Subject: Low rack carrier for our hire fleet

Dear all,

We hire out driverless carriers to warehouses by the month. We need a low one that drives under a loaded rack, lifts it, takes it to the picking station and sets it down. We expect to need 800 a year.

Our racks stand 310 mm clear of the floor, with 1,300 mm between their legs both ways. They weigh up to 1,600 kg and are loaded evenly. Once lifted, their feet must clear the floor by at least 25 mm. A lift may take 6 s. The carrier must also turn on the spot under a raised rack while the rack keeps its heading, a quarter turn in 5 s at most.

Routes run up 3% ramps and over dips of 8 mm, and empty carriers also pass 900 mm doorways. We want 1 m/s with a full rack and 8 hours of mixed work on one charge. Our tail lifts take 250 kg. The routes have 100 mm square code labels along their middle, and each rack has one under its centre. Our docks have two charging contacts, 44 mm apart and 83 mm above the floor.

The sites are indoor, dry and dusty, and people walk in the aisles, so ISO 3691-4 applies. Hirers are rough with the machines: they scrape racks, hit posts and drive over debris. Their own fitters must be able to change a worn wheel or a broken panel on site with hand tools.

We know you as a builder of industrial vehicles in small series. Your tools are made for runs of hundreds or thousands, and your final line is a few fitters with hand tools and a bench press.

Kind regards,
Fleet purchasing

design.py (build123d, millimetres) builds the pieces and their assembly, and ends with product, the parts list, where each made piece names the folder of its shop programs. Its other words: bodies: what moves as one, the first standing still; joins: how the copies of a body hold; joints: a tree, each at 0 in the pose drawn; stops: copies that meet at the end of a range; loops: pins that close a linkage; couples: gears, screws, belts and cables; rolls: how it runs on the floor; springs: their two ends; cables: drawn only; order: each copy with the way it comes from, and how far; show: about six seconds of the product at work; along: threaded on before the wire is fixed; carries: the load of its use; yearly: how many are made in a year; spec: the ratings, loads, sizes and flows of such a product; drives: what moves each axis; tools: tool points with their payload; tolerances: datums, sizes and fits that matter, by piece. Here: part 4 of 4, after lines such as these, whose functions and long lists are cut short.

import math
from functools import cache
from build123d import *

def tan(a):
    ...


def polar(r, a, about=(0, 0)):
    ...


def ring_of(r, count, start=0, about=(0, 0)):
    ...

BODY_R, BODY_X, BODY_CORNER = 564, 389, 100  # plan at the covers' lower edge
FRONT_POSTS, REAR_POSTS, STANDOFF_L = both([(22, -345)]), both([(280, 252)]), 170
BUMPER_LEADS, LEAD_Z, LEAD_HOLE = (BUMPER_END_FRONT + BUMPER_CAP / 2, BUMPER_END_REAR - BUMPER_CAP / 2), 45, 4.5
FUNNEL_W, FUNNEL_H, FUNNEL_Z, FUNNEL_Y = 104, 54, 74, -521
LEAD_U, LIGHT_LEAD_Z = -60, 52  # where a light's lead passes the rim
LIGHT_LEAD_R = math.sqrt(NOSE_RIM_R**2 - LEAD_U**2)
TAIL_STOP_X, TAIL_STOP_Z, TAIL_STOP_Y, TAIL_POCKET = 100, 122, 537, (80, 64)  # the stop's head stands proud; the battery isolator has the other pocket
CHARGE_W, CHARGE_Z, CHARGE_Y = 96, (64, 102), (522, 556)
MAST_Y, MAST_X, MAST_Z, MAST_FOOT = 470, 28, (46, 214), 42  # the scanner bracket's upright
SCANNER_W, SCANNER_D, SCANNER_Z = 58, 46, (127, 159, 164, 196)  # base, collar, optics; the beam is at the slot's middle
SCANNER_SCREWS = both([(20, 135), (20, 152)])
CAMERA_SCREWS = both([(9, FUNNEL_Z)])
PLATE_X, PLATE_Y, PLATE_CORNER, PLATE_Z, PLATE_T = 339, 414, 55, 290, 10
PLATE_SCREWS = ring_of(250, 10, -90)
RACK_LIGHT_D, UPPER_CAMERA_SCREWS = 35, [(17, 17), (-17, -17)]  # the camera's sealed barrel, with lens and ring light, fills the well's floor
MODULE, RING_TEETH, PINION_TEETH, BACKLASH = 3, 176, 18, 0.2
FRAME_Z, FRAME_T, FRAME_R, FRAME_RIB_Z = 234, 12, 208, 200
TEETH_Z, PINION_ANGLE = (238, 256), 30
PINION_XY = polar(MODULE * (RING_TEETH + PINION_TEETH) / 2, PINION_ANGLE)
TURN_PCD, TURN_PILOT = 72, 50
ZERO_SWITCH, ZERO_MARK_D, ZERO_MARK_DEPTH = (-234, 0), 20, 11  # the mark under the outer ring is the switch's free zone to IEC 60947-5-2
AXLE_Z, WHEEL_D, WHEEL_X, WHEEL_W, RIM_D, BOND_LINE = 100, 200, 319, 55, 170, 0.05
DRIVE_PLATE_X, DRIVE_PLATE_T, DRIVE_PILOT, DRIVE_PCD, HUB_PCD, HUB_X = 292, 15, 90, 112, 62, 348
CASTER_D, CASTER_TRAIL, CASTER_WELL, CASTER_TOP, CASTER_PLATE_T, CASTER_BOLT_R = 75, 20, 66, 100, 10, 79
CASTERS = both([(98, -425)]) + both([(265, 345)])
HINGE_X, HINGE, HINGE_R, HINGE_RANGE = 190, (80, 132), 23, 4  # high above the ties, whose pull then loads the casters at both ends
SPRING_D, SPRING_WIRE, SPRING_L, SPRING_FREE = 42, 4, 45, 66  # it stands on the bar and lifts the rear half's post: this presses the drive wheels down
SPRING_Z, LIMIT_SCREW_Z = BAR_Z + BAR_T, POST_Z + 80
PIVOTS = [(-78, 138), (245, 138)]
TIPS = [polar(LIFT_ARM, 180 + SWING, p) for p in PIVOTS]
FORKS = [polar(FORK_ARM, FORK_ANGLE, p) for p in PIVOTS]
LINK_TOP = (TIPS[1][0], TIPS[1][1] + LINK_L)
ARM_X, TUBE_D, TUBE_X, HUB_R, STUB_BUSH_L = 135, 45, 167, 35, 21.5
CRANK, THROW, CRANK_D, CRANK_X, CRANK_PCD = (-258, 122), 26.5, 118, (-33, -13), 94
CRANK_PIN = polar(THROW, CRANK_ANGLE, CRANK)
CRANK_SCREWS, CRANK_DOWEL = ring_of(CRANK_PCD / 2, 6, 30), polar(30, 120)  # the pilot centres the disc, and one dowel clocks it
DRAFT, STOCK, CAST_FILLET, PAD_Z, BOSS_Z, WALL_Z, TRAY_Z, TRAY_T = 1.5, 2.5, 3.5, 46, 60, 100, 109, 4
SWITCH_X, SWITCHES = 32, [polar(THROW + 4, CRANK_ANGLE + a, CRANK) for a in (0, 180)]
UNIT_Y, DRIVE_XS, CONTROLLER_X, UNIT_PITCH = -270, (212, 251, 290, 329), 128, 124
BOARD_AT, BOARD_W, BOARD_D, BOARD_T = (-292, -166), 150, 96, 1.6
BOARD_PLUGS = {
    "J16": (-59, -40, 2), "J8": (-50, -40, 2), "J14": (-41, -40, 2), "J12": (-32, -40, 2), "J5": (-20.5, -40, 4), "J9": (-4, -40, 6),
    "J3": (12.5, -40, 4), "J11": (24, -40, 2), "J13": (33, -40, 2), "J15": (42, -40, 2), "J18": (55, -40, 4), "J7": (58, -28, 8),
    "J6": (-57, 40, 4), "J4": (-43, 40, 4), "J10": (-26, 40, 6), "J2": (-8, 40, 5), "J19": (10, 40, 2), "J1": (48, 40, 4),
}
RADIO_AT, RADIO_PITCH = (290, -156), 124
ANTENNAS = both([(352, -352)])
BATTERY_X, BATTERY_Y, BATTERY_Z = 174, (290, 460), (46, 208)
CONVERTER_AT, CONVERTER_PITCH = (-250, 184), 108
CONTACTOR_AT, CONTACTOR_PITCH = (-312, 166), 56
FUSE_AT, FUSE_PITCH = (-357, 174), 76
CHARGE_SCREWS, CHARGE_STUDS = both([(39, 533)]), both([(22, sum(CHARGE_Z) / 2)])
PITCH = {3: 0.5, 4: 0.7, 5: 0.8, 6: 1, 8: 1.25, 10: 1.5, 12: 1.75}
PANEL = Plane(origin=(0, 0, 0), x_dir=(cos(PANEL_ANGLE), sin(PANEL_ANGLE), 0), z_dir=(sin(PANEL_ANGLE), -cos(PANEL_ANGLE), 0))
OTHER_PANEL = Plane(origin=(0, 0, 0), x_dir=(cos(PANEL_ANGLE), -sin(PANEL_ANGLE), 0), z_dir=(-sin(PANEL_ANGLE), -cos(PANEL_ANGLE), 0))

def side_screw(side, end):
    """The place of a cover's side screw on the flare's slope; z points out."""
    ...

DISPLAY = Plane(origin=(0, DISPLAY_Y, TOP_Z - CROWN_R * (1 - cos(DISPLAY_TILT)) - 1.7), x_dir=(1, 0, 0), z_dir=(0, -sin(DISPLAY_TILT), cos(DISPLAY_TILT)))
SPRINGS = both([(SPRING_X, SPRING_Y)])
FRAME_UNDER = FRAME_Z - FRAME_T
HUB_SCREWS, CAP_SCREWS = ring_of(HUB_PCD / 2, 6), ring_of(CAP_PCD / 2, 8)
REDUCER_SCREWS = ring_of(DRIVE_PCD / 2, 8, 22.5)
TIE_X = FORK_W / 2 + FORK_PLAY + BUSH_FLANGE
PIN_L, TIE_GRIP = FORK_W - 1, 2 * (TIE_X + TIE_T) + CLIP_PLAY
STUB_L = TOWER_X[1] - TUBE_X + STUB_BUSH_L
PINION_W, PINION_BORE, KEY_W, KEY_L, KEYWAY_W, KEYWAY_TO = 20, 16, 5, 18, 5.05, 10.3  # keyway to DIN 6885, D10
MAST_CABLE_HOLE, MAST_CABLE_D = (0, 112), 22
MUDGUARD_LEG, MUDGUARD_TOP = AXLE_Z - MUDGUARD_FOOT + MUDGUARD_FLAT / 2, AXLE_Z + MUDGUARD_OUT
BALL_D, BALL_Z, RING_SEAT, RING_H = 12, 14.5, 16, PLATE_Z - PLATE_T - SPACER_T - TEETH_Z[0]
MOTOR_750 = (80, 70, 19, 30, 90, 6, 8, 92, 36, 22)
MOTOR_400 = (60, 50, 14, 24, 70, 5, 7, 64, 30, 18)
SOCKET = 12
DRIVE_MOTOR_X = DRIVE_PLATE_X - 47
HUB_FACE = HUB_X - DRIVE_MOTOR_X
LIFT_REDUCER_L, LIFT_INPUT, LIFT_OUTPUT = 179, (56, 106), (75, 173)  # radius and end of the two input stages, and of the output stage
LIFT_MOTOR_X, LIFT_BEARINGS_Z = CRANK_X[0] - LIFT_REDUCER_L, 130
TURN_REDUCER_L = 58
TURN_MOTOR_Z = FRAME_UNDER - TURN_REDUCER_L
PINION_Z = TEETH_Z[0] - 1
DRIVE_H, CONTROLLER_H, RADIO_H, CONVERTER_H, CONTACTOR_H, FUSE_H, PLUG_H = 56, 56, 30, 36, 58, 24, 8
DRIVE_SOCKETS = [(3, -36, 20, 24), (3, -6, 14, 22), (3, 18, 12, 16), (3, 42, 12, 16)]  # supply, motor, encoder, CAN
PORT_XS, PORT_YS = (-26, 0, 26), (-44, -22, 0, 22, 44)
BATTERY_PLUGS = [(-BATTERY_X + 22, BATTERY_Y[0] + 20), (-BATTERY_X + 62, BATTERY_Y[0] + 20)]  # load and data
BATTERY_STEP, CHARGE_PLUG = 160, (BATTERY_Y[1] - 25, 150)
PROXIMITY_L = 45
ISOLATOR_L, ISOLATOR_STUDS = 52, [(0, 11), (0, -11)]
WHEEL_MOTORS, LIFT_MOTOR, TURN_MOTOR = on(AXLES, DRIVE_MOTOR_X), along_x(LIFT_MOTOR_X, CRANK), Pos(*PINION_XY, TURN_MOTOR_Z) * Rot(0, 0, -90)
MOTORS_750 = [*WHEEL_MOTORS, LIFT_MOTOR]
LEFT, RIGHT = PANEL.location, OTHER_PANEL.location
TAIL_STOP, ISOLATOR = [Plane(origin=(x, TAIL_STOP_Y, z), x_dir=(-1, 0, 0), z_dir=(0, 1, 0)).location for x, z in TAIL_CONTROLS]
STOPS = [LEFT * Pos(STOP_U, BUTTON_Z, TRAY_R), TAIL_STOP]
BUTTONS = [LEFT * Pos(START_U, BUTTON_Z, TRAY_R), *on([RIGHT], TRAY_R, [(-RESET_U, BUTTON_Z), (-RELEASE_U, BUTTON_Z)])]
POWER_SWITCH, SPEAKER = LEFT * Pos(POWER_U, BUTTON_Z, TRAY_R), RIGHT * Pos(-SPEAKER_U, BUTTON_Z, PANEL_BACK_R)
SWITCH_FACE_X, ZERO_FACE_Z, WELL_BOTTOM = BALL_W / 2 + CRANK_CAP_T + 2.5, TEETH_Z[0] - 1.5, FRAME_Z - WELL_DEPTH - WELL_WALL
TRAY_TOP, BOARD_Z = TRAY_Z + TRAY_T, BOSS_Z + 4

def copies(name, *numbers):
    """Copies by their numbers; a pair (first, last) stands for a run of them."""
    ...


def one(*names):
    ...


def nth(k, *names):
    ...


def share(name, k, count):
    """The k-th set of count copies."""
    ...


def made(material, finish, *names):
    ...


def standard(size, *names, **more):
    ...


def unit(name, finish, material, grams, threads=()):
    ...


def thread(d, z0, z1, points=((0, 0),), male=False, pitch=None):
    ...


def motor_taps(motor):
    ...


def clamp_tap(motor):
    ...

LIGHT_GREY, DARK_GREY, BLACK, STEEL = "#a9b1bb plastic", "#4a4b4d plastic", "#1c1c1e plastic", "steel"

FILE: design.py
CHASSIS_GREY, PLATE_BLACK, S355 = "#5c5d5f paint", "#38383a paint", "structural steel S355"
SERVO_750 = "servo motor 48 V 750 W, 2.39 Nm, 3000 rpm, 80 mm frame, with 24 V brake and absolute encoder"
SERVO_400 = "servo motor 48 V 400 W, 1.27 Nm, 3000 rpm, 60 mm frame, with 24 V brake and absolute encoder"
WHEEL_REDUCER = "planetary wheel reducer 25:1, sealed taper roller output bearings, 9 kN"
LIFT_REDUCER = "planetary reducer 400:1, three stages, 150 mm frame, foot mounted, 650 Nm, 1300 Nm peak, flange on taper roller bearings, 25 kN radial, 1500 Nm tilting"
TURN_REDUCER = "planetary reducer 40:1, 60 mm frame, 48 Nm, 70 Nm peak, keyed 16 mm shaft"
SLEWING = "sealed four-point ball slewing bearing 354 x 534, 176 outer teeth of module 3, 250 kN axial"
CASTER = "twin-wheel swivel castor, 75 mm polyurethane wheels, stem M20, 400 kg"
SCANNER, ROD_BEARING = "safety laser scanner 24 V 3 W, 270 degrees, 4 m, two safety outputs, two field-select inputs, Ethernet", "maintenance-free spherical plain bearing GE30 UK, PTFE lined, 30 x 47 x 22, 65 kN"
STOP, POWER_SWITCH_NAME = "low emergency stop button for a 22 mm hole, 32 mm head, twist release, 2 NC, 24 V 2 A", "rotary switch 22 mm, 2 poles, 60 V DC 10 A"
ISOLATOR_NAME = "battery isolator for a 22 mm hole, padlockable, 100 A, 60 V DC"
CHARGER, PAD_STUD = "charging contact block, 2 poles, 60 V 40 A", thread(8, CHARGE_Y[0] - CHARGE_Y[1] - 10, -20, male=True)

PIECES = {
    **made("aluminium A356", CHASSIS_GREY, "Front chassis", "Rear chassis"),
    **made("aluminium 6061-T6", PLATE_BLACK, "Lifting plate", "Plate spacer"),
    **made("aluminium 6061-T6", CHASSIS_GREY, "Hub cap"),
    **made("ductile iron", PLATE_BLACK, "Wheel hub"),
    **made(S355, "zinc steel", "Drive plate", "Spring bar", "Crank cap", "Tie link", "Drop link", "Connecting rod"),
    **made(S355, PLATE_BLACK, "Caster plate", "Lever tube", "Lift arm", "Fork arm", "Scanner bracket"),
    **made("alloy steel 42CrMo4", STEEL, "Pivot pin", "Tie pin", "Stub shaft", "Crank disc"),
    **made("steel C45", "blackened steel", "Limit post", "Limit cap"),
    **made("case-hardening steel 16MnCr5", STEEL, "Pinion"),
    **made("spring steel", "zinc steel", "Preload spring"),
    **made("steel DC01", PLATE_BLACK, "Well lid", "Pinion guard", "Wheel guard"),
    **made("mild steel S235", "zinc steel", "Switch bracket", "Left panel bracket", "Right panel bracket", "Drive tray"),
    **made("ABS", LIGHT_GREY, "Front cover", "Rear cover", "Left cheek", "Right cheek"),
    **made("ABS", DARK_GREY, "Nose mask", "Tail mask"),
    **made("ABS", BLACK, "Left button tray", "Right button tray"),
    **made("ABS", "#b4b4b4 plastic", "Camera well"),
    **made("ABS", "#f47a45 plastic", "Trim ring"),
    **made("PC", "#2a2a2c plastic", "Left corner window", "Right corner window"),
    **made("PC", "#f4f4f6 plastic", "Left light lens", "Right light lens"),
    **made("FR4", "green plastic", "Safety board"),
    **standard("ISO4762 M3x8", "Rack camera screw", "Board screw"),
    **standard("ISO4762 M3x10", "Nose camera screw"),
    **standard("ISO4762 M4x8", "Unit screw", "Guard screw", "Saddle screw"),
    **standard("ISO4762 M4x10", "Floor camera screw", "Scanner screw"),
    **standard("ISO4762 M4x12", "Ear screw"),
    **standard("ISO4762 M5x10", "Switch bracket screw", "Wheel guard screw"),
    **standard("ISO4762 M5x12", "Tray screw", "Panel screw", "Mast screw"),
    **standard("ISO4762 M5x16", "Turn motor screw", "Charging block screw", "Clamp screw"),
    **standard("ISO4762 M6x12", "Battery screw"),
    **standard("ISO4762 M6x16", "Turn reducer screw"),
    **standard("ISO4762 M6x20", "Motor screw"),
    **standard("ISO4762 M8x25", "Reducer screw", "Hub screw"),
    **standard("ISO4762 M8x35", "Ring screw"),
    **standard("ISO4762 M10x30", "Caster screw", "Crank screw", "Foot screw"),
    **standard("ISO4762 M10x35", "Drive plate screw"),
    **standard("ISO4762 M12x50", "Bar screw"),
    **standard("ISO4762 M12x100", "Limit screw"),
    **standard("ISO7380 M4x12", "Well screw", "Mask screw", finish="blackened steel"),
    **standard("ISO7380 M5x12", "Pinion screw", "Cover screw", finish="blackened steel"),
    **standard("ISO7380 M5x16", "Cap screw", finish="blackened steel"),
    **standard("ISO7380 M6x16", "Deck screw", finish="blackened steel"),
    **standard("ISO7380 M8x30", "Plate screw", finish="blackened steel"),
    **standard("ISO10642 M5x16", "Stub screw", "Pin screw"),
    **standard("ISO10642 M8x20", "Crank cap screw"),
    **standard("TAPPING 3.5x13", "Wing screw", "Cheek screw"),
    **standard("ISO2338 8x30", "Drive dowel", "Bar dowel"),
    **standard("ISO2338 8x24", "Crank dowel"),
    **standard("ISO2338 8x35", "Plate dowel"),
    **standard("ISO2338 8x20", "Ring dowel"),
    **standard("ISO7089 M20", "Caster washer"),
    **standard("ISO4032 M4", "Saddle nut"),
    **standard("ISO4032 M8", "Pad nut"),
    **standard("ISO4032 M20", "Caster nut"),
    **standard("ISO4035 M12x1", "Switch nut"),
    "Lift frame": {**made("aluminium A356", CHASSIS_GREY, "Lift frame")["Lift frame"], "threads": thread(12, FRAME_Z, FRAME_UNDER, [ZERO_SWITCH], pitch=1)},
    "Pinion washer": unit("large or penny washer M5, 20 x 1.2, zinc steel", "zinc steel", "steel", 2.8),
    "Deck washer": unit("large or penny washer M6, 18 x 1.6, blackened steel", "blackened steel", "steel", 2.8),
    "Grommet": unit("push-in rubber grommet for a 22 mm hole in 4 mm sheet, bore 16", "black rubber", "rubber EPDM", 3),
    "Port plug": unit("push-in plug for a 10 mm hole, head 13", BLACK, "LDPE", 0.6),
    "Cable saddle": unit("flat cable saddle 52 x 9, two holes for M4", BLACK, "PA6", 2),
    "Pinion key": unit("square-ended key 5 x 5 x 18, DIN 6885 B", STEEL, "steel C45", 3.5),
    "Pin circlip": {**unit("shaft circlip DIN 471 20 x 1.2, groove 19 x 1.3", "blackened steel", "spring steel", 1.3), "flexible": True},
    "Pin bush": unit("flanged composite bush 20 x 23 x 11.5, flange 30", "bronze", "steel", 12),
    "Lever bush": unit("flanged composite bush 20 x 23 x 21.5, flange 30", "bronze", "steel", 19),
    "Rod bearing ball": unit(ROD_BEARING, STEEL, "bearing steel 100Cr6", 85),
    "Rod bearing ring": unit(ROD_BEARING, STEEL, "bearing steel 100Cr6", 75),
    "Cover post": unit("male-female hexagon standoff M6 x 170 + 11, 13 across flats, zinc steel", "zinc steel", "steel", 195, thread(6, 0, -11, male=True) + thread(6, STANDOFF_L, STANDOFF_L - 12)),
    "Panel nut": unit("panel nut M22 x 1", "zinc steel", "steel", 5, thread(22, 0, 4, pitch=1)),
    "Caster head": unit(CASTER, "zinc steel", "steel", 420, thread(20, 135, CASTER_TOP + 4, male=True, pitch=2.5)),
    "Caster fork": unit(CASTER, "zinc steel", "steel", 520),
    "Caster wheel": unit(CASTER, DARK_GREY, "polyurethane", 620),
    "Tyre": unit("cast polyurethane tread for bonding, 200 x 55, bore 170, 93 Shore A, 900 kg", "#2a2a2c plastic", "polyurethane", 580),
    "Motor stator": unit(SERVO_750, PLATE_BLACK, "steel", 1900),
    "Motor rotor": unit(SERVO_750, STEEL, "steel", 850),
    "Motor brake": unit(SERVO_750, "aluminium", "steel", 700),
    "Motor encoder": unit(SERVO_750, BLACK, "aluminium", 150),
    "Turn stator": unit(SERVO_400, PLATE_BLACK, "steel", 900),
    "Turn rotor": unit(SERVO_400, STEEL, "steel", 380),
    "Turn brake": unit(SERVO_400, "aluminium", "steel", 420),
    "Turn encoder": unit(SERVO_400, BLACK, "aluminium", 100),
    "Wheel reducer": unit(WHEEL_REDUCER, STEEL, "steel", 2700, motor_taps(MOTOR_750) + thread(8, 47, 35, REDUCER_SCREWS)),
    "Wheel reducer output": unit(WHEEL_REDUCER, STEEL, "steel", 2200, thread(8, HUB_FACE, HUB_FACE - 16, HUB_SCREWS)),
    "Wheel reducer sun": unit(WHEEL_REDUCER, STEEL, "steel", 180, clamp_tap(MOTOR_750)),
    "Lift reducer": unit(LIFT_REDUCER, "#3d5a80 paint", "ductile iron", 9800, motor_taps(MOTOR_750)),
    "Lift reducer output": unit(LIFT_REDUCER, STEEL, "steel", 8000, thread(10, LIFT_REDUCER_L, LIFT_REDUCER_L - 24, CRANK_SCREWS)),
    "Lift reducer sun": unit(LIFT_REDUCER, STEEL, "steel", 180, clamp_tap(MOTOR_750)),
    "Turn reducer": unit(TURN_REDUCER, STEEL, "steel", 950, motor_taps(MOTOR_400) + thread(6, TURN_REDUCER_L, TURN_REDUCER_L - 10, ring_of(TURN_PCD / 2, 4, 45))),
    "Turn reducer output": unit(TURN_REDUCER, STEEL, "steel", 400, thread(5, PINION_Z - TURN_MOTOR_Z + PINION_W - 0.5, PINION_Z - TURN_MOTOR_Z + PINION_W - 13)),
    "Turn reducer sun": unit(TURN_REDUCER, STEEL, "steel", 150, clamp_tap(MOTOR_400)),
    "Slewing inner ring": unit(SLEWING, PLATE_BLACK, "alloy steel 42CrMo4", 7000),
    "Slewing outer ring": unit(SLEWING, PLATE_BLACK, "alloy steel 42CrMo4", 15000, thread(8, RING_H, RING_H - 16, PLATE_SCREWS)),
    "Battery": unit("LiFePO4 battery 51.2 V 40 Ah, 100 A, with protection board, thermistor, and a switched and fused charge port", "#2f4f6f paint", "steel", 21000),
    "Main fuse": unit("two-way fuse holder, 80 V DC: slow fuse 50 A, fuse 10 A", BLACK, "PA6", 90),
    "Contactor": unit("DC contactor 100 A 80 V, coil 24 V 4 W, with mirror contact", BLACK, "PA6", 260),
    "Converter": unit("DC-DC converter 51 V to 24 V 10 A 240 W, fused", "aluminium", "aluminium", 420),
    "Servo drive": unit("servo drive 48 V 20 A, 60 A peak, CAN, two-channel safe torque off, 24 V brake output through a diode", PLATE_BLACK, "aluminium", 380),
    "Controller": unit("vehicle controller 24 V 15 W with inertial unit, CAN and Ethernet switch", "aluminium", "aluminium", 850),
    "Radio": unit("Wi-Fi client 5.8 GHz, 24 V 5 W", DARK_GREY, "aluminium", 260),
    "Antenna": unit("stud antenna 5.8 GHz, M6", BLACK, "ABS", 30, thread(6, 0, -10, male=True)),
    "Charging block": unit(CHARGER, BLACK, "PA6", 150),
    "Plus pad": unit(CHARGER, "copper", "copper", 34, PAD_STUD),
    "Minus pad": unit(CHARGER, "copper", "copper", 36, PAD_STUD),
    "Scanner base": unit(SCANNER, "#3c3d40 paint", "aluminium", 150, [{"male": False, "d": 4, "pitch": PITCH[4], "from": [x, 0, z], "to": [x, 8, z]} for x, z in SCANNER_SCREWS]),
    "Scanner collar": unit(SCANNER, "aluminium", "aluminium", 20),
    "Scanner optics": unit(SCANNER, "#2b7fd0 plastic", "PC", 70),
    "Nose camera": unit("obstacle camera 24 V 3 W, Ethernet", BLACK, "aluminium", 70, thread(3, 0, 7, [(x, 0) for x, _ in CAMERA_SCREWS])),
    "Rack camera": unit("code reading camera 24 V 4 W, lens and ring light behind one sealed 35 mm window, Ethernet", BLACK, "aluminium", 95, thread(3, 30, 23, UPPER_CAMERA_SCREWS)),
    "Floor camera": unit("floor code camera 24 V 5 W with ring light, Ethernet", BLACK, "aluminium", 170),
    "Proximity switch": unit("inductive proximity switch M12 x 1, 4 mm, 24 V PNP", "chrome", "brass", 24, thread(12, -0.5, 5 - PROXIMITY_L, male=True, pitch=1)),
    "Display": unit("display module 24 V 3 W with cover glass 190 x 76", "#202022 plastic", "glass", 150),
    "Stop legend": unit("legend plate for a 22 mm stop button", "#e8a31c plastic", "ABS", 3),
    "Stop body": unit(STOP, BLACK, "PA6", 14, thread(22, -13, -2, male=True, pitch=1)),
    "Stop head": unit(STOP, "#e0281e plastic", "PA6", 16),
    "Stop contacts": unit(STOP, BLACK, "PA6", 28),
    "Push button": unit("stainless push button for a 22 mm hole, momentary, 24 V 2 A", "stainless steel", "stainless steel 304", 28, thread(22, -16, -2, male=True, pitch=1)),
    "Power switch body": unit(POWER_SWITCH_NAME, "#8c8d90 plastic", "PA6", 14, thread(22, -13, -2, male=True, pitch=1)),
    "Power switch knob": unit(POWER_SWITCH_NAME, BLACK, "PA6", 6),
    "Power switch contacts": unit(POWER_SWITCH_NAME, BLACK, "PA6", 45),
    "Isolator body": unit(ISOLATOR_NAME, BLACK, "PA6", 20, thread(22, -13, -2, male=True, pitch=1)),
    "Isolator handle": unit(ISOLATOR_NAME, "#c0281e plastic", "PA6", 8),
    "Isolator contacts": unit(ISOLATOR_NAME, BLACK, "PA6", 130),
    "Speaker": unit("speaker 40 mm, 8 ohm 2 W", BLACK, "steel", 22),
    "Light tape": unit("LED tape 24 V 2 W, self-adhesive", "white plastic", "silicone", 5),
    "Front bumper": unit("safety edge 8 x 13, two channels, self-adhesive, 1240 long", "#3a3b3d rubber", "rubber EPDM", 130),
    "Rear bumper": unit("safety edge 8 x 13, two channels, self-adhesive, 1300 long", "#3a3b3d rubber", "rubber EPDM", 140),
    "Bumper cap": unit("safety edge end cap with lead", "#6a6b6d plastic", "PA6", 4),
}

MOTOR_PARTS, SCANNER_PARTS = ("Motor stator", "Motor rotor", "Motor brake", "Motor encoder"), ("Scanner base", "Scanner collar", "Scanner optics")
ISOLATOR_PARTS = ("Isolator body", "Isolator handle", "Isolator contacts")
HANDS = {1: "left", 2: "right"}


def eye_bushes(k):
    return share("Pin bush", k, 2)


def pinned(*numbers):
    return [c for k in numbers for c in (f"Pivot pin-{k}", *share("Pin screw", k, 2))]


def lever(k):
    return [*nth(k, "Lever tube", "Tie pin", "Pin circlip"), *share("Lift arm", k, 4), *share("Fork arm", k, 2), *share("Lever bush", k, 2), *pinned(2 * k + 1, 2 * k + 2)]


BODIES = {
    "front half": one("Front chassis"),
    "rear half": [
        *one("Rear chassis", "Rear cover", "Tail mask", "Rear bumper", "Battery", "Converter", "Contactor", "Main fuse", "Charging block", "Plus pad", "Minus pad"),
        *nth(2, "Scanner bracket", *SCANNER_PARTS, "Stop legend", "Stop body", "Stop head", "Stop contacts"), *one(*ISOLATOR_PARTS), *copies("Panel nut", 6, 7),
        *[c for name in ("Limit post", "Limit cap", "Limit screw", "Preload spring", "Pad nut", "Charging block screw") for c in copies(name, 1, 2)],
        *[c for name in ("Caster plate", "Caster head", "Caster washer", "Caster nut", "Stub shaft", "Mast screw", "Wing screw", "Mask screw", "Bumper cap", "Cover post", "Deck washer", "Deck screw", "Cover screw") for c in copies(name, 3, 4)],
        *copies("Pin bush", (1, 4)), *share("Caster screw", 2, 6), *share("Stub screw", 2, 8), *share("Scanner screw", 2, 4), *copies("Ear screw", (3, 8)), *copies("Battery screw", (1, 4)),
    ],
    **{f"{hand} wheel": [*nth(k, "Wheel reducer output", "Wheel hub", "Tyre", "Trim ring", "Hub cap"), *share("Hub screw", k, 6), *share("Cap screw", k, 8)] for k, hand in HANDS.items()},
    **{f"{hand} rotor": nth(k, "Motor rotor", "Wheel reducer sun", "Clamp screw") for k, hand in HANDS.items()},
    **{f"caster {k} fork": nth(k, "Caster fork") for k in range(1, 5)},
    **{f"caster {k} wheel": nth(k, "Caster wheel") for k in range(1, 5)},
    "crank": [*one("Lift reducer output", "Crank disc", "Crank cap", "Crank cap screw", "Rod bearing ball", "Crank dowel"), *copies("Crank screw", (1, 6))],
    "lift rotor": ["Motor rotor-3", "Lift reducer sun-1", "Clamp screw-3"],
    "rod": [*one("Connecting rod", "Rod bearing ring"), *eye_bushes(9)],
    "front lever": lever(1),
    "rear lever": lever(2),
    **{f"{hand} tie": [f"Tie link-{k}", *eye_bushes(9 + k)] for k, hand in HANDS.items()},
    **{f"{hand} link": [f"Drop link-{k}", *eye_bushes(4 + k), *eye_bushes(6 + k)] for k, hand in HANDS.items()},
    "lift frame": [
        *one("Lift frame", "Slewing inner ring", "Turn reducer", "Turn stator", "Turn brake", "Turn encoder", "Pinion guard", "Camera well", "Well lid", "Rack camera"),
        *eye_bushes(3), *eye_bushes(4), *pinned(7, 8), "Proximity switch-3", "Switch nut-5", "Port plug-4", *copies("Ring screw", (1, 12)), *copies("Ring dowel", 1, 2), *copies("Rack camera screw", 1, 2), *copies("Guard screw", 1, 2),
        *[c for name in ("Turn reducer screw", "Turn motor screw", "Well screw") for c in copies(name, (1, 4))],
    ],
    "turntable": [*one("Slewing outer ring", "Plate spacer", "Lifting plate"), *copies("Plate screw", (1, 10)), *copies("Plate dowel", 1, 2)],
    "pinion": one("Turn reducer output", "Pinion", "Pinion key", "Pinion washer", "Pinion screw"),
    "turn rotor": [*one("Turn rotor", "Turn reducer sun"), "Clamp screw-4"],
}


def joined(how, others, base):
    return [[other, base, how] for other in others]


BUSHED = ["Rear chassis-1"] * 2 + ["Lift frame-1"] * 2 + copies("Drop link", 1, 2, 1, 2) + one("Connecting rod") + copies("Tie link", 1, 2)
JOINS = [
    *[j for k, eye in enumerate(BUSHED, 1) for j in joined("press", eye_bushes(k), eye)],
    *[j for k in (1, 2) for j in joined("weld", share("Lift arm", k, 4) + share("Fork arm", k, 2), f"Lever tube-{k}") + joined("press", share("Lever bush", k, 2), f"Lever tube-{k}")],
    *[[f"Tyre-{k}", f"Wheel hub-{k}", "glue"] for k in (1, 2)],  # a wheel maker casts the tread on to the primed hub
    # Each reducer grips its motor's shaft by a clamp hub of its own, which is tightened through a port in the adapter
    *[[f"Motor rotor-{k}", sun, "clamp"] for k, sun in enumerate(copies("Wheel reducer sun", 1, 2) + one("Lift reducer sun"), 1)],
    [*one("Turn rotor", "Turn reducer sun"), "clamp"],
    *[[f"Port plug-{k}", housing, "press"] for k, housing in enumerate(copies("Wheel reducer", 1, 2) + one("Lift reducer", "Turn reducer"), 1)],
    [*one("Rod bearing ball", "Crank disc"), "press"],
    [*one("Rod bearing ring", "Connecting rod"), "press"],
    *joined("press", copies("Drive dowel", (1, 4)) + copies("Bar dowel", 1, 2), "Front chassis-1"),
    *joined("press", copies("Ring dowel", 1, 2), "Lift frame-1"),
    *joined("press", copies("Plate dowel", 1, 2), "Slewing outer ring-1"),
    *joined("glue", one("Left corner window", "Right corner window"), "Nose mask-1"),
    *joined("glue", one("Left light lens", "Right light lens", "Front bumper") + copies("Light tape", 1, 2) + copies("Bumper cap", 1, 2), "Front chassis-1"),
    *joined("glue", one("Rear bumper") + copies("Bumper cap", 3, 4), "Rear chassis-1"),
    [*one("Display", "Front cover"), "glue"],
    [*one("Speaker", "Right panel bracket"), "glue"],
]

LEFTWARD, RIGHTWARD, FORWARD, BACKWARD, UP, DOWN = [1, 0, 0], [-1, 0, 0], [0, -1, 0], [0, 1, 0], [0, 0, 1], [0, 0, -1]
WHEEL_RATIO, LIFT_RATIO, TURN_RATIO = 25, 400, 40


def hinge(name, base, moves, at, axis=LEFTWARD, **more):
    return {"name": name, "type": "hinge", "on": base, "moves": moves, "at": list(at), "axis": axis, **more}


SIGNS = {1: 1, 2: -1}
JOINTS = [
    hinge("chassis hinge", "front half", "rear half", (HINGE_X, *HINGE), range=[-HINGE_RANGE, HINGE_RANGE], holds_by="load"),  # the floor moves it, against springs and weight
    *[hinge(f"{hand} wheel", "front half", f"{hand} wheel", (SIGNS[k] * HUB_X, 0, AXLE_Z)) for k, hand in HANDS.items()],
    *[hinge(f"{hand} rotor", "front half", f"{hand} rotor", (SIGNS[k] * DRIVE_MOTOR_X, 0, AXLE_Z)) for k, hand in HANDS.items()],
    *[hinge(f"caster {k} swivel", "front half" if y < 0 else "rear half", f"caster {k} fork", (x, y, 88), UP) for k, (x, y) in enumerate(CASTERS, 1)],
    *[hinge(f"caster {k} wheel", f"caster {k} fork", f"caster {k} wheel", (x, y + CASTER_TRAIL, CASTER_D / 2)) for k, (x, y) in enumerate(CASTERS, 1)],
    hinge("lift", "front half", "crank", (CRANK_X[0], *CRANK), range=[0, 180], after={"chassis hinge": 0}),
    hinge("lift rotor", "front half", "lift rotor", (LIFT_MOTOR_X, *CRANK)),
    hinge("big end", "crank", "rod", (0, *CRANK_PIN)),  # a spherical bearing that turns half round with the crank
    # The next seven have no stops of their own: the crank swings them through 45 degrees, and no further
    hinge("front lever", "front half", "front lever", (TUBE_X, *PIVOTS[0])),
    hinge("rear lever", "rear half", "rear lever", (TUBE_X, *PIVOTS[1])),
    *[hinge(f"{hand} tie", "front lever", f"{hand} tie", (SIGNS[k] * TIE_X, *FORKS[0])) for k, hand in HANDS.items()],
    *[hinge(f"{hand} link", "rear lever", f"{hand} link", (SIGNS[k] * ARM_X, *TIPS[1])) for k, hand in HANDS.items()],
    hinge("frame pivot", "front lever", "lift frame", (ARM_X, *TIPS[0])),
    hinge("turntable", "lift frame", "turntable", (0, 0, TEETH_Z[0] + 10), UP),
    hinge("pinion", "lift frame", "pinion", (*PINION_XY, FRAME_UNDER), UP),
    hinge("turn rotor", "lift frame", "turn rotor", (*PINION_XY, TURN_MOTOR_Z), UP),
]
LOOPS = [
    {"between": ["rod", "front lever"], "at": [0, *FORKS[0]], "axis": LEFTWARD},
    *[{"between": [f"{hand} tie", "rear lever"], "at": [SIGNS[k] * TIE_X, *FORKS[1]], "axis": LEFTWARD} for k, hand in HANDS.items()],
    *[{"between": [f"{hand} link", "lift frame"], "at": [SIGNS[k] * ARM_X, *LINK_TOP], "axis": LEFTWARD} for k, hand in HANDS.items()],
]
COUPLES = [
    *[{"follows": f"{hand} rotor", "drive": f"{hand} wheel", "ratio": WHEEL_RATIO, "between": nth(k, "Wheel reducer sun", "Wheel reducer output"), "unit": True} for k, hand in HANDS.items()],
    {"follows": "lift rotor", "drive": "lift", "ratio": LIFT_RATIO, "between": one("Lift reducer sun", "Lift reducer output"), "unit": True},
    {"follows": "pinion", "drive": "turntable", "ratio": -RING_TEETH / PINION_TEETH, "between": one("Pinion", "Slewing outer ring")},
    {"follows": "turn rotor", "drive": "pinion", "ratio": TURN_RATIO, "between": one("Turn reducer sun", "Turn reducer output"), "unit": True},
]


def put(names, way=UP, travel=None):
    step = {"put": [names] if isinstance(names, str) else names}
    return {**step, "from": list(way), "travel": travel} if travel else step


def by_path(names, *path):
    return {**put(names), "path": [list(move) for move in path]}


def group(name, *steps):
    return {"group": name, "steps": list(steps)}


def scaled(way, length):
    return [length * c for c in way]


def bushed(k):
    left, right = eye_bushes(k)
    return [put(left, LEFTWARD, 12), put(right, RIGHTWARD, 12)]


def pin_steps(*numbers):
    return [step for k in numbers for out in [LEFTWARD if k % 2 else RIGHTWARD] for step in (put(f"Pivot pin-{k}", out, PIN_L + 2), put(share("Pin screw", k, 2), out, 14))]


def tie_pin_steps(k):
    """Straight through its eyes; the rear pin is brought to its axis from behind the lever."""
    way_in = [scaled(LEFTWARD, TIE_GRIP + 8), scaled(BACKWARD, 50), scaled(UP, 190)]
    return [by_path(f"Tie pin-{k}", *way_in[: 2 * k - 1]), put(f"Pin circlip-{k}", RIGHTWARD, 6)]


def caster_steps(k):
    steps = [put(nth(k, "Caster head", "Caster fork", "Caster wheel")), *[put(nth(k, name), UP, 40) for name in ("Caster plate", "Caster washer", "Caster nut")]]
    return [group(f"caster {k}", *steps), put(f"@caster {k}", UP, 140), put(share("Caster screw", k, 3), UP, 35)]


def clamp_steps(k, out):
    """The motor's shaft has slid into the open hub, and its flange is screwed down."""
    return [put(f"Clamp screw-{k}", out, 50), put(f"Port plug-{k}", out, 10)]


def motor_steps(k, way):
    return [put(nth(k, *MOTOR_PARTS), way, 40), put(share("Motor screw", k, 4), way, 160), *clamp_steps(k, UP)]


def drive_steps(k):
    out, back = scaled(LEFTWARD, SIGNS[k]), scaled(RIGHTWARD, SIGNS[k])
    return [
        group(f"drive {k}", put(nth(k, "Wheel reducer", "Wheel reducer output", "Wheel reducer sun")), put(nth(k, "Drive plate"), out, 70), put(share("Reducer screw", k, 8), out, 70), *motor_steps(k, back)),
        put(f"@drive {k}", UP, 200),
        put(share("Drive dowel", k, 2), out, 140),
        put(share("Drive plate screw", k, 4), out, 140),
        group(f"wheel {k}", put(nth(k, "Wheel hub")), put(nth(k, "Tyre"), back, 60)),
        by_path(f"@wheel {k}", scaled(out, 4.5), scaled(UP, 28), scaled(out, 100)),
        put(share("Hub screw", k, 6), out, 70),
        group(f"wheel guard {k}", put(nth(k, "Wheel guard")), put(share("Cable saddle", k, 2), UP, 15), put(share("Saddle screw", k, 4), UP, 15), put(share("Saddle nut", k, 4), DOWN, 10)),
        put(f"@wheel guard {k}", UP, 160),
        *[put(share("Wheel guard screw", 2 * k - 1 + n, 2), scaled(way, SIGNS[k]), 12) for n, way in enumerate((FORWARD, BACKWARD))],
    ]


def lever_group(k):
    arms = copies("Lift arm", *[4 * k - n for n in (3, 2, 0, 1)])
    left_fork, right_fork = copies("Fork arm", 2 * k, 2 * k - 1)
    steps = [put(nth(k, "Lever tube")), put([left_fork], LEFTWARD, 170), put([right_fork], RIGHTWARD, 170), put(arms[:2], LEFTWARD, 70), put(arms[2:], RIGHTWARD, 70)]
    steps += [put(f"Lever bush-{2 * k - 1}", LEFTWARD, 25), put(f"Lever bush-{2 * k}", RIGHTWARD, 25)]
    return group(f"lever {k}", *steps)


def stub_steps(k):
    return [step for n, way in ((2 * k - 1, LEFTWARD), (2 * k, RIGHTWARD)) for step in (put(f"Stub shaft-{n}", way, STUB_L + 2), put(share("Stub screw", n, 4), way, 18))]


def mast_steps(k, out, bracket):
    back = scaled(out, -1)
    return [put(bracket, UP, 200), put(share("Mast screw", k, 2), UP, 200), put(nth(k, *SCANNER_PARTS), out, 120), put(share("Scanner screw", k, 4), back, 12)]


def stop_steps(k, nut_number, out):
    back = scaled(out, -1)
    return [put(nth(k, "Stop legend"), out, 60), put(nth(k, "Stop body", "Stop head"), out, 70), put(f"Panel nut-{nut_number}", back, 30), put(nth(k, "Stop contacts"), back, 30)]


def panel_steps(k, out, *controls):
    hand = HANDS[k].capitalize()
    steps = [put(one(f"{hand} panel bracket")), put(one(f"{hand} button tray"), out, 40), *controls, put(one(f"{hand} cheek"), out, 90), put(share("Cheek screw", k, 3), scaled(out, -1), 60)]
    return [put(f"Light tape-{k}", out, 40), put(one(f"{hand} light lens"), out, 40), group(f"panel {k}", *steps), put(f"@panel {k}", out, 120), put(share("Panel screw", k, 2), UP, 170)]


LEFT_OUT, RIGHT_OUT = list(PANEL.z_dir), list(OTHER_PANEL.z_dir)
LEFT_IN, RIGHT_IN = scaled(LEFT_OUT, -1), scaled(RIGHT_OUT, -1)
# Screws from M5 up go in with threadlocker, but for those of the covers and masks.
ORDER = [
    put("Front chassis-1"),
    group("rear casting", put("Rear chassis-1"), *bushed(1), *bushed(2)),
    put("@rear casting", BACKWARD, 120), *pin_steps(1, 2),
    *[step for k in range(1, 5) for step in caster_steps(k)],
    put("Floor camera-1", UP, 110), put(copies("Floor camera screw", 1, 2), UP, 110),
    # The lift's front half is pinned together on the bench, and lowered in as one
    group("rod", put("Connecting rod-1"), put(one("Rod bearing ring", "Rod bearing ball"), LEFTWARD, 25), *bushed(9)),
    lever_group(1),
    *[group(f"tie {k}", put(f"Tie link-{k}"), put(eye_bushes(9 + k), scaled(RIGHTWARD, SIGNS[k]), 12)) for k in (1, 2)],
    group(
        "lift drive", put(one("Lift reducer", "Lift reducer output", "Lift reducer sun")), *motor_steps(3, RIGHTWARD),
        put("Crank dowel-1", LEFTWARD, 14), put("Crank disc-1", LEFTWARD, 14), put(copies("Crank screw", (1, 6)), LEFTWARD, 70),
        put("@rod", LEFTWARD, 30), put("Crank cap-1", LEFTWARD, 10), put("Crank cap screw-1", LEFTWARD, 25),
        put("@lever 1", UP, 130), put("@tie 1", DOWN, 60), put("@tie 2", DOWN, 60), *tie_pin_steps(1),
    ),
    put("@lift drive", UP, 150), put(copies("Foot screw", (1, 6)), UP, 150), *stub_steps(1),
    put(copies("Limit post", 1, 2) + copies("Bar dowel", 1, 2), UP, 110), put("Spring bar-1", UP, 80), put(copies("Bar screw", (1, 4)), UP, 80),
    *[put(copies(name, 1, 2), UP, 110) for name in ("Preload spring", "Limit cap", "Limit screw")],
    group("lift switches", put("Switch bracket-1"), put(copies("Proximity switch", 1, 2), LEFTWARD, 30), put(copies("Switch nut", 1, 3), RIGHTWARD, 20), put(copies("Switch nut", 2, 4), LEFTWARD, 35)),
    put("@lift switches", UP, 140), put(copies("Switch bracket screw", 1, 2), UP, 140),
    *drive_steps(1), *drive_steps(2),
    put("Drive tray-1", UP, 150), put(copies("Tray screw", (1, 3)), UP, 150),
    put(["Controller-1", *copies("Servo drive", (1, 4))], UP, 150), put(copies("Unit screw", (1, 10)), UP, 150),
    # Frame, links and rear lever are pinned together on the bench too; after that, every pin goes straight in
    *[group(f"link {k}", put(f"Drop link-{k}"), *bushed(4 + k), *bushed(6 + k)) for k in (1, 2)],
    lever_group(2),
    group("turn gearmotor", put(one("Turn reducer", "Turn reducer output", "Turn reducer sun")), put(one("Turn stator", "Turn rotor", "Turn brake", "Turn encoder"), DOWN, 35), put(copies("Turn motor screw", (1, 4)), DOWN, 120), *clamp_steps(4, LEFTWARD), put("Pinion key-1", [*polar(1, PINION_ANGLE), 0], 10)),
    group(
        "frame", put("Lift frame-1"), *bushed(3), *bushed(4), put("@link 1", DOWN, 60), put("@link 2", DOWN, 60), *pin_steps(7, 8), put("@lever 2", DOWN, 110), *pin_steps(5, 6),
        put("@turn gearmotor", DOWN, 60), put(copies("Turn reducer screw", (1, 4)), UP, 40), put("Proximity switch-3", DOWN, 40), put("Switch nut-5", DOWN, 35),
    ),
    put("@frame", UP, 200), *stub_steps(2), *pin_steps(3, 4), *tie_pin_steps(2),
    group("mast", put("Scanner bracket-1"), put("Grommet-1", FORWARD, 10), put("Nose camera-1", FORWARD, 60), put(copies("Nose camera screw", 1, 2), BACKWARD, 12)),
    *mast_steps(1, FORWARD, "@mast"),
    group("nose", put("Nose mask-1"), put("Left corner window-1", LEFT_IN, 20), put("Right corner window-1", RIGHT_IN, 20)),
    put("@nose", FORWARD, 200), put(copies("Mask screw", 1, 2), FORWARD, 50), put(copies("Wing screw", 1, 2), BACKWARD, 14),
    *panel_steps(1, LEFT_OUT, *stop_steps(1, 1, LEFT_OUT), put("Push button-1", LEFT_OUT, 60), put(one("Power switch body", "Power switch knob"), LEFT_OUT, 50), put(copies("Panel nut", 2, 5), LEFT_IN, 60), put("Power switch contacts-1", LEFT_IN, 40)),
    *panel_steps(2, RIGHT_OUT, put(copies("Push button", 2, 3), RIGHT_OUT, 60), put(copies("Panel nut", 3, 4), RIGHT_IN, 40), put("Speaker-1", RIGHT_IN, 40)),
    put("Safety board-1", UP, 150), put(copies("Board screw", (1, 4)), UP, 150),
    put(one("Radio", "Converter", "Contactor", "Main fuse"), UP, 150), put(copies("Ear screw", (1, 8)), UP, 150),

    put(copies("Ring dowel", 1, 2), UP, 15), put(one("Slewing inner ring", "Slewing outer ring"), UP, 40), put(copies("Ring screw", (1, 12)), UP, 55),
    *[put(name, UP, 30) for name in one("Pinion", "Pinion washer", "Pinion screw")],
    put("Pinion guard-1", [*polar(1, PINION_ANGLE), 0], 60), put(copies("Guard screw", 1, 2), UP, 35),
    group("well", put("Camera well-1"), put("Rack camera-1", DOWN, 10), put(copies("Rack camera screw", 1, 2), UP, 80)),
    put("@well", UP, 130), put("Well lid-1", UP, 40), put(copies("Well screw", (1, 4)), UP, 45),
    put(copies("Antenna", 1, 2) + copies("Cover post", (1, 4)), UP, 200),
    *mast_steps(2, BACKWARD, "Scanner bracket-2"),
    group("charger", put("Charging block-1"), put(one("Plus pad", "Minus pad"), BACKWARD, 50), put(copies("Pad nut", 1, 2), FORWARD, 15)), put("@charger", BACKWARD, 60), put(copies("Charging block screw", 1, 2), UP, 160),
    group("tail", put("Tail mask-1"), *stop_steps(2, 6, BACKWARD), put(one(*ISOLATOR_PARTS[:2]), BACKWARD, 50), put("Panel nut-7", FORWARD, 30), put("Isolator contacts-1", FORWARD, 30)),
    put("@tail", BACKWARD, 250), put(copies("Mask screw", 3, 4), BACKWARD, 50), put(copies("Wing screw", 3, 4), FORWARD, 14),
    put("Battery-1", UP, 230), put(copies("Battery screw", (1, 4)), UP, 230),
    put("Front bumper-1", FORWARD, 300), put("Rear bumper-1", BACKWARD, 330), put(copies("Bumper cap", 1, 3), LEFTWARD, 25), put(copies("Bumper cap", 2, 4), RIGHTWARD, 25),
    group("front cover", put("Front cover-1"), put("Display-1", list(DISPLAY.z_dir), 15)),
    put("@front cover", UP, 220), put("Rear cover-1", UP, 220), put(copies("Deck washer", (1, 4)), UP, 45), put(copies("Deck screw", (1, 4)), UP, 45),
    *[put(f"Cover screw-{k}", list(side_screw(s, end).z_dir), 25) for k, (end, s) in enumerate([(end, s) for end in (-1, 1) for s in (1, -1)], 1)],
    *[put(names, scaled(LEFTWARD, SIGNS[k]), 25) for k in (1, 2) for names in (nth(k, "Trim ring"), nth(k, "Hub cap"), share("Cap screw", k, 8))],
    put(copies("Plate dowel", 1, 2), UP, 15), put("Plate spacer-1", UP, 30), put("Lifting plate-1", UP, 20), put(copies("Plate screw", (1, 10)), UP, 40),
]


# ================================================================ the harness
def X(value):
    return 0, value


def Y(value):
    return 1, value


def Z(value):
    return 2, value


def cable(d, finish, *route):
    """Corner to corner, bent at just over three diameters. A body's name says what carries the corners after it."""
    body, corners = FRONT, []
    for item in route:
        if isinstance(item, str):
            body = item
        else:
            point = list(item) if len(tuple(item)) == 3 else [item[1] if k == item[0] else c for k, c in enumerate(corners[-1][1])]
            corners.append((body, Vector(*point)))
    ways = [(b[1] - a[1]).normalized() for a, b in zip(corners, corners[1:])]
    through = [(*corners[0], ways[0])]
    for (body, point), before, after in zip(corners[1:], ways, ways[1:]):
        reach = 3.1 * d * tan(before.get_angle(after) / 2)
        through += [(body, point - before * reach, before), (body, point + after * reach, after)]
    through.append((*corners[-1], ways[-1]))
    return {"d": d, "finish": finish, "through": [[body, [round(c, 1) for c in point], [round(c, 3) for c in way]] for body, point, way in through]}


def plug(name):
    x, y, _ = BOARD_PLUGS[name]
    return BOARD_AT[0] + x, BOARD_AT[1] + y, BOARD_Z + BOARD_T + 6


def into(point, z):
    """Down into a socket from the height z."""
    return (*point[:2], z), point


def drive_socket(k, row, dx=0, dy=0):
    x, y, _, _ = DRIVE_SOCKETS[row]
    return DRIVE_XS[k] + x + dx, UNIT_Y + y + dy, TRAY_TOP + DRIVE_H + PLUG_H


def port(column, row):
    return CONTROLLER_X + PORT_XS[column], UNIT_Y + PORT_YS[row], TRAY_TOP + CONTROLLER_H + PLUG_H


def motor_sockets(place, motor):
    """Power with brake, and encoder."""
    return [tuple((place * Pos(0, motor[0] / 2 + SOCKET, -z)).position) for z in (motor[7] + motor[8] / 2, motor[7] + motor[8] + motor[9] / 2)]


def behind(place, depth, run):
    """A control's terminal, and the first corner of its lead."""
    return [(place * Pos(0, 0, -z)).position for z in (depth, depth + run)]


def left_panel_cable(d, place, depth, run, name, lane_y, z):
    """Back under the scanner's beam, up to its lane under the deck, and across to the board."""
    end, corner = behind(place, depth, run)
    rise = [Z(UNDER_BEAM), Y(lane_y), Z(z)] if corner.Y < lane_y - 30 else [Z(z), (120, lane_y, z)]
    return cable(d, GREY_LEAD, end, corner, *rise, X(plug(name)[0]), *into(plug(name), z))


def right_panel_cable(d, place, depth, run, name, rise_y, z):
    """Back under the scanner's beam, and over the lift motor to the board."""
    return cable(d, GREY_LEAD, *behind(place, depth, run), Z(z), (plug(name)[0], rise_y, z), Z(LANE_Z[1]), *into(plug(name), LANE_Z[1]))


def saddled(d, x, way=-1):
    """Over a wheel guard and through both its saddles: forward, or backward."""
    return [FRONT, *[(x, way * y, MUDGUARD_TOP + d / 2 + 0.5) for y in (-SADDLE_RUN, SADDLE_RUN)]]


def to_board(d, finish, name, x, *route, dx=0):
    """From the rear half across the hinge, and over the right wheel guard to the board."""
    px, py, pz = plug(name)
    return cable(d, finish, REAR, *route, *saddled(d, x), *into((px + dx, py, pz), MUDGUARD_TOP + 2))


def round_the_lift(x, lane_y):
    """Under the lift motor's cables, and up to a lane across the front."""
    return (x, -215, 190), Y(-290), (x, lane_y, LANE_Z[0])


FRONT, REAR, FRAME = "front half", "rear half", "lift frame"
LANE_Z, UNDER_BEAM, SADDLE_RUN = (203, 213, 221), 140, 54  # three layers of cables lie under the deck
RED_LEAD, BLACK_LEAD, MOTOR_LEAD, ENCODER_LEAD, GREY_LEAD, DATA_LEAD = "#c0281e rubber", "black rubber", "#e8781e rubber", "#2e8b57 rubber", "#77797c rubber", "#2b5fa8 rubber"
BUS, MOTOR, ENCODER, CAN = range(4)
(LEFT_MOTOR, LEFT_ENCODER), (RIGHT_MOTOR, RIGHT_ENCODER), (LIFT_POWER, LIFT_ENCODER) = [motor_sockets(place, MOTOR_750) for place in MOTORS_750]
TURN_POWER, TURN_ENCODER = motor_sockets(TURN_MOTOR, MOTOR_400)
(LOAD_X, LOAD_Y), DATA_PLUG, BATTERY_PLUG_Z = *BATTERY_PLUGS, BATTERY_STEP + PLUG_H
FUSE_Z, CONTACTOR_Z, CONVERTER_Z, RADIO_Z = [BOSS_Z + h + PLUG_H for h in (FUSE_H, CONTACTOR_H, CONVERTER_H, RADIO_H)]
(FUSE_X, FUSE_Y), (CONTACTOR_X, CONTACTOR_Y), (CONVERTER_X, CONVERTER_Y), (RADIO_X, RADIO_Y) = FUSE_AT, CONTACTOR_AT, CONVERTER_AT, RADIO_AT
ISOLATOR_IN, ISOLATOR_OUT = [tuple((ISOLATOR * Pos(u + 8, v, 6 - ISOLATOR_L)).position) for u, v in ISOLATOR_STUDS]
SCANNER_LEAD_Y, SCANNER_LEAD_Z = MAST_Y + 25, SCANNER_Z[0] + 7

# Rails
#   51.2 V, 100 A from the battery: 10 mm2 through the isolator in the tail, the slow 50 A fuse and the contactor to the four drives, linked by
#     6 mm2; minus returns direct. Before the contactor closes, the board fills the drives' bus through 10 ohms (J19, 1.5 mm2).
#   24 V, 10 A from the converter, which has the holder's 10 A fuse and 1.5 mm2: to the safety board (J1, fused 5 A). The power switch works
#     the converter's remote input, through J8 and J1.
#   5 V, 0.5 A from the board's own regulator. The charging pads reach the battery's charge port (40 A) by 6 mm2; it is dead until the robot docks.
# Drives, 20 A and 60 A peak: 1 lift, 2 right wheel, 3 left wheel, 4 turntable. Each has an orange cable (three phases of 2.5 mm2 and the
#   brake pair, whose 24 V it makes from its bus) and a green encoder cable to its motor. CAN and both channels of safe torque off run on
#   from the controller's plug.
# Safety board: both stop buttons (J3, J4), both bumpers (J5, J6) and the safety outputs of both scanners (J9, J10) lie in series in two
#   channels with the coils of the force-guided relays K1 and K2. Their contacts feed the contactor's coil (J2) and safe torque off (J7);
#   without them the brakes close. Both relays and the contactor's mirror contact are read back before each start.
#   Brake release: the button (J15) takes 24 V from ahead of the chain to the brake pairs of drives 2 and 3 (J18), whatever has stopped the robot.
#   Lights J11, J12; start J13, reset J14, speaker J16, power switch J8; 24 V, CAN and the scanners' field selection at the controller J7.
# Controller: both scanners by Ethernet; three cameras, display and radio (each powered through its cable); three proximity switches, the battery's data.
# All that crosses the hinge is held by the saddles on the wheel guards. Slack loops behind the left guard and beside the camera well take the lift's stroke.
CABLES = [
    cable(7, RED_LEAD, REAR, (LOAD_X - 7, LOAD_Y, BATTERY_PLUG_Z), Z(192), X(-204), Y(ISOLATOR_IN[1]), Z(ISOLATOR_IN[2]), ISOLATOR_IN),
    cable(7, RED_LEAD, REAR, ISOLATOR_OUT, X(-150), (-200, 466, 126), Y(305), (FUSE_X, 285, 140), *into((FUSE_X, FUSE_Y + 22, FUSE_Z), 140)),
    cable(7, RED_LEAD, REAR, (FUSE_X - 3, FUSE_Y - 24, FUSE_Z), Z(152), *into((CONTACTOR_X - 10, CONTACTOR_Y + 10, CONTACTOR_Z), 152)),
    cable(7, RED_LEAD, REAR, (CONTACTOR_X + 13, CONTACTOR_Y + 10, CONTACTOR_Z), Z(204), *saddled(7, -320), (-208, -146, 200), *round_the_lift(-189, -371), X(DRIVE_XS[0]), *into(drive_socket(0, BUS, -3, -6), LANE_Z[0])),
    cable(7, BLACK_LEAD, REAR, (LOAD_X + 7, LOAD_Y, BATTERY_PLUG_Z), Z(192), Y(264), (-284, 190, 204), *saddled(7, -312.5), (-199, -128, 200), *round_the_lift(-180, -362), X(166), Y(-300), *into(drive_socket(0, BUS, -3, 6), LANE_Z[0])),
    *[cable(5.5, lead, drive_socket(k, BUS, 2, dy), Z(195), *into(drive_socket(k + 1, BUS, -2, dy), 195)) for k in range(3) for lead, dy in ((RED_LEAD, -6), (BLACK_LEAD, 6))],
    cable(3.5, RED_LEAD, REAR, (FUSE_X + 4, FUSE_Y - 19, FUSE_Z), Z(140), (CONTACTOR_X - 26, CONVERTER_Y + 20, 140), *into((CONVERTER_X - 6, CONVERTER_Y + 34, CONVERTER_Z), 140)),
    cable(3.5, BLACK_LEAD, REAR, (LOAD_X, LOAD_Y - 6, BATTERY_PLUG_Z), Z(181), X(-225), *into((CONVERTER_X + 6, CONVERTER_Y + 34, CONVERTER_Z), 181)),
    *[cable(5.5, lead, REAR, (x, CHARGE_Y[0] - 10, z), Y(y), X(out), Z(CHARGE_PLUG[1] + dz), Y(CHARGE_PLUG[0]), X(-BATTERY_X - PLUG_H)) for (x, z), lead, y, out, dz in zip(CHARGE_STUDS, (RED_LEAD, BLACK_LEAD), (484, 493), (-226, -218), (5, -5))],
    cable(8, MOTOR_LEAD, LIFT_POWER, Z(LANE_Z[0]), X(178), *into(drive_socket(0, MOTOR), LANE_Z[0])),
    cable(6, ENCODER_LEAD, LIFT_ENCODER, Z(LANE_Z[0]), (-320, -237, LANE_Z[0]), X(178), *into(drive_socket(0, ENCODER), LANE_Z[0])),
    cable(8, MOTOR_LEAD, RIGHT_MOTOR, Z(180), (-212, -45, 180), Y(-160), *round_the_lift(-199, -381), X(drive_socket(1, MOTOR)[0]), *into(drive_socket(1, MOTOR), LANE_Z[0])),
    cable(6, ENCODER_LEAD, RIGHT_ENCODER, Z(189), (-223, -30, 189), (-223, -160, 181), *round_the_lift(-208, -390), X(270), Y(-280), *into(drive_socket(1, ENCODER), LANE_Z[0])),
    cable(8, MOTOR_LEAD, LEFT_MOTOR, Z(180), X(250), (drive_socket(2, MOTOR)[0], -200, LANE_Z[1]), *into(drive_socket(2, MOTOR), LANE_Z[1])),
    cable(6, ENCODER_LEAD, LEFT_ENCODER, Z(172), (150, 30, 172), (262, 30, 178), (306, -200, LANE_Z[0]), *into(drive_socket(2, ENCODER), LANE_Z[0])),
    cable(8, MOTOR_LEAD, drive_socket(3, MOTOR), Z(LANE_Z[1]), *saddled(8, 338, 1), FRAME, (338, 215, 130), Z(TURN_POWER[2]), Y(TURN_POWER[1]), TURN_POWER),
    cable(6, ENCODER_LEAD, drive_socket(3, ENCODER), Z(LANE_Z[0]), (352, -200, LANE_Z[0]), *saddled(6, 352, 1), FRAME, (352, 228, 120), Z(TURN_ENCODER[2]), Y(TURN_ENCODER[1]), TURN_ENCODER),
    cable(5, DATA_LEAD, port(2, 4), Z(194), *into(drive_socket(0, CAN, -3), 194)),
    *[cable(5, DATA_LEAD, drive_socket(k, CAN, 3), Z(194), *into(drive_socket(k + 1, CAN, -3), 194)) for k in range(3)],
    to_board(6, GREY_LEAD, "J1", -327, (CONVERTER_X, CONVERTER_Y - 34, CONVERTER_Z), Z(186), (-327, 105, 194)),
    to_board(5, GREY_LEAD, "J2", -340, (CONTACTOR_X, CONTACTOR_Y - 13, CONTACTOR_Z), Z(180), (-340, 110, 196)),
    to_board(3, RED_LEAD, "J19", -335.5, (FUSE_X + 4, FUSE_Y - 26, FUSE_Z), Z(128), (-335.5, 115, 180), dx=-2),
    to_board(3, RED_LEAD, "J19", -332, (CONTACTOR_X + 7, CONTACTOR_Y + 3, CONTACTOR_Z), Z(196), (-332, 115, 204), dx=2),
    left_panel_cable(5, STOPS[0], 46, 17, "J3", -411, LANE_Z[1]),
    to_board(5, GREY_LEAD, "J4", -351.5, (TAIL_STOP_X - 9.85, TAIL_STOP_Y - 38, TAIL_STOP_Z), X(60), (-40, 499, 112), (-75, 470, 100), X(-262), Z(200), (-351.5, 330, 200), Y(130)),
    cable(4, BLACK_LEAD, (-BODY_X, BUMPER_LEADS[0], LEAD_Z), X(-368), Z(186), Y(-232), X(plug("J5")[0]), *into(plug("J5"), 186)),
    to_board(4, BLACK_LEAD, "J6", -357, (-BODY_X, BUMPER_LEADS[1], LEAD_Z), X(-368), Z(205), Y(130)),
    cable(6, GREY_LEAD, port(0, 0), Z(LANE_Z[1]), Y(-362), X(-222), Y(-225), *into(plug("J7"), LANE_Z[1])),
    left_panel_cable(4, POWER_SWITCH, 50, 14, "J8", -391, LANE_Z[2]),
    cable(5, GREY_LEAD, (-SCANNER_W / 2, -SCANNER_LEAD_Y, SCANNER_LEAD_Z), X(-62), Y(-419), Z(LANE_Z[1]), X(plug("J9")[0]), *into(plug("J9"), LANE_Z[1])),
    to_board(5, GREY_LEAD, "J10", -345.7, (-SCANNER_W / 2, SCANNER_LEAD_Y, SCANNER_LEAD_Z), X(-46), (-75, 474, 156), (-245, 474, 166), Z(208), (-300, 340, 208), (-345.7, 130, 208)),
    left_panel_cable(3, LEFT * Pos(LEAD_U, LIGHT_LEAD_Z, LIGHT_LEAD_R), 0, 24, "J11", -404, LANE_Z[1]),
    right_panel_cable(3, RIGHT * Pos(-LEAD_U, LIGHT_LEAD_Z, LIGHT_LEAD_R), 0, 24, "J12", -380, UNDER_BEAM + 8),
    left_panel_cable(4, BUTTONS[0], 30, 14, "J13", -398, LANE_Z[1]),
    right_panel_cable(4, BUTTONS[1], 30, 14, "J14", -380, UNDER_BEAM),
    right_panel_cable(4, BUTTONS[2], 30, 14, "J15", -345, UNDER_BEAM - 7),
    right_panel_cable(4, SPEAKER, 16, 14, "J16", -380, UNDER_BEAM - 7),
    cable(5, RED_LEAD, plug("J18"), Z(LANE_Z[1]), Y(-369), X(236), Y(-290), *into(drive_socket(1, MOTOR, -3, 8), LANE_Z[1])),
    cable(3.5, RED_LEAD, drive_socket(1, MOTOR, 3, 8), Z(190), *into(drive_socket(2, MOTOR, -3, 8), 190)),
    cable(5, DATA_LEAD, (SCANNER_W / 2, -SCANNER_LEAD_Y, SCANNER_LEAD_Z), X(62), Y(-419), Z(LANE_Z[2] + 5), *into(port(1, 1), LANE_Z[2] + 5)),
    cable(5, DATA_LEAD, REAR, (SCANNER_W / 2, SCANNER_LEAD_Y, SCANNER_LEAD_Z), X(46), (75, 474, 156), X(245), Z(208), (300, 340, 208), (313, 130, 208), *saddled(5, 313), (190, -200, LANE_Z[1]), *into(port(1, 3), LANE_Z[1])),
    cable(5, DATA_LEAD, REAR, (*DATA_PLUG, BATTERY_PLUG_Z), Z(190), Y(277), (320, 277, 198), Y(130), *saddled(5, 320), (198, -204, LANE_Z[1]), *into(port(2, 3), LANE_Z[1])),
    cable(5, DATA_LEAD, (0, 0, PAD_Z + 54), Z(116), (36, -2, 134), (42, -50, 168), (50, -200, 186), (60, -270, 194), *into(port(0, 2), 194)),
    cable(5, DATA_LEAD, FRAME, (21, 0, WELL_BOTTOM - 18), X(52), (52, 45, 142), (87, 45, 142), FRONT, (76, -60, 180), (70, -190, 184), *into(port(0, 4), 198)),
    cable(4, BLACK_LEAD, FRAME, (*ZERO_SWITCH, ZERO_FACE_Z - PROXIMITY_L), Z(176), (-190, 40, 176), (-60, 58, 162), (60, 58, 152), (93, 58, 152), FRONT, (85, -60, 184), (85, -180, 188), *into(port(1, 4), 194)),
    cable(5, DATA_LEAD, (0, -MAST_Y - 20, FUNNEL_Z + 15), Z(MAST_CABLE_HOLE[1]), Y(-440), (0, -395, 150), (port(1, 0)[0], -385, 170), (port(1, 0)[0], -345, 194), *into(port(1, 0), 194)),
    cable(5, DATA_LEAD, DISPLAY.from_local_coords((60, 0, -7)), (60, -490, LANE_Z[2]), (110, -430, LANE_Z[2] + 5), *into(port(2, 0), LANE_Z[2] + 5)),
    cable(5, DATA_LEAD, (RADIO_X - 16, RADIO_Y, RADIO_Z), Z(186), (188, -190, 186), (188, -270, 192), *into(port(2, 2), 194)),
    *[cable(4, BLACK_LEAD, (SWITCH_FACE_X + PROXIMITY_L, *p), X(77), Z(191), *into(port(0, row), 191)) for p, row in zip(SWITCHES, (3, 1))],
    cable(3, BLACK_LEAD, (ANTENNAS[0][0], ANTENNAS[0][1] + 9, 72), (RADIO_X + 42, -193, 72), Z(112), *into((RADIO_X + 42, RADIO_Y - 14, RADIO_Z), 112)),
    cable(3, BLACK_LEAD, (ANTENNAS[1][0] + 9, ANTENNAS[1][1], 72), X(-325), Z(142), (-280, -358, 142), X(325), (364, -330, 142), Y(RADIO_Y + 14), *into((RADIO_X + 42, RADIO_Y + 14, RADIO_Z), 142)),
]

PAYLOAD_KG = 1600
product = {
    "name": "Low-profile lifting warehouse AGV",
    "yearly": 800,
    "pieces": PIECES,
    "bodies": BODIES,
    "joins": JOINS,
    "tolerances": {"together": [["Front chassis", "Spring bar"]]},  # the bar braces the casting through its dowels, so both stand in round holes
    "joints": JOINTS,
    "stops": [{"joint": "chassis hinge", "at": HINGE_RANGE, "between": one("Limit post", "Spring bar")}, {"joint": "chassis hinge", "at": -HINGE_RANGE, "between": one("Limit cap", "Spring bar")}],
    "loops": LOOPS,
    "couples": COUPLES,
    "springs": [{"copy": f"Preload spring-{k}", "from": ["front half", [*p, SPRING_Z]], "to": ["rear half", [*p, SPRING_Z + SPRING_L]]} for k, p in enumerate(SPRINGS, 1)],
    "rolls": {"along": FORWARD, "wheels": [[f"{hand} wheel", f"Tyre-{k}"] for k, hand in HANDS.items()] + [[f"caster {k} wheel", f"Caster wheel-{k}"] for k in range(1, 5)]},
    "drives": [
        *[{"joint": f"{hand} wheel", "by": nth(k, "Motor stator", "Motor rotor"), "rated": 56, "peak": 160, "speed": 720, "brake": True} for k, hand in HANDS.items()],
        {"joint": "lift", "by": nth(3, "Motor stator", "Motor rotor"), "rated": 650, "peak": 1300, "speed": 45, "brake": True},
        {"joint": "turntable", "by": one("Turn stator", "Turn rotor"), "rated": 440, "peak": 650, "speed": 46, "brake": True},
    ],
    "tools": [{"on": "Lifting plate-1", "at": [0, 0, PLATE_Z], "payload_kg": PAYLOAD_KG}],
    "carries": [{"on": ["Lifting plate-1"], "newtons": round(9.81 * PAYLOAD_KG)}],
    "cables": CABLES,
    "order": ORDER,
    "show": [
        {"move": {"roll": 500}, "seconds": 1.3},
        {"move": {"lift": 180, "chassis hinge": 0}, "seconds": 1.4},
        {"move": {"turntable": 180}, "seconds": 1.6},
        {"move": {"roll": 0}, "seconds": 1.3},
        {"move": {"lift": 0, "chassis hinge": 0}, "seconds": 1.2},
    ],
    "spec": {"size": [1146, 810, PLATE_Z], "grams": 225000, "volts": 51.2, "run_hours": 8},
}
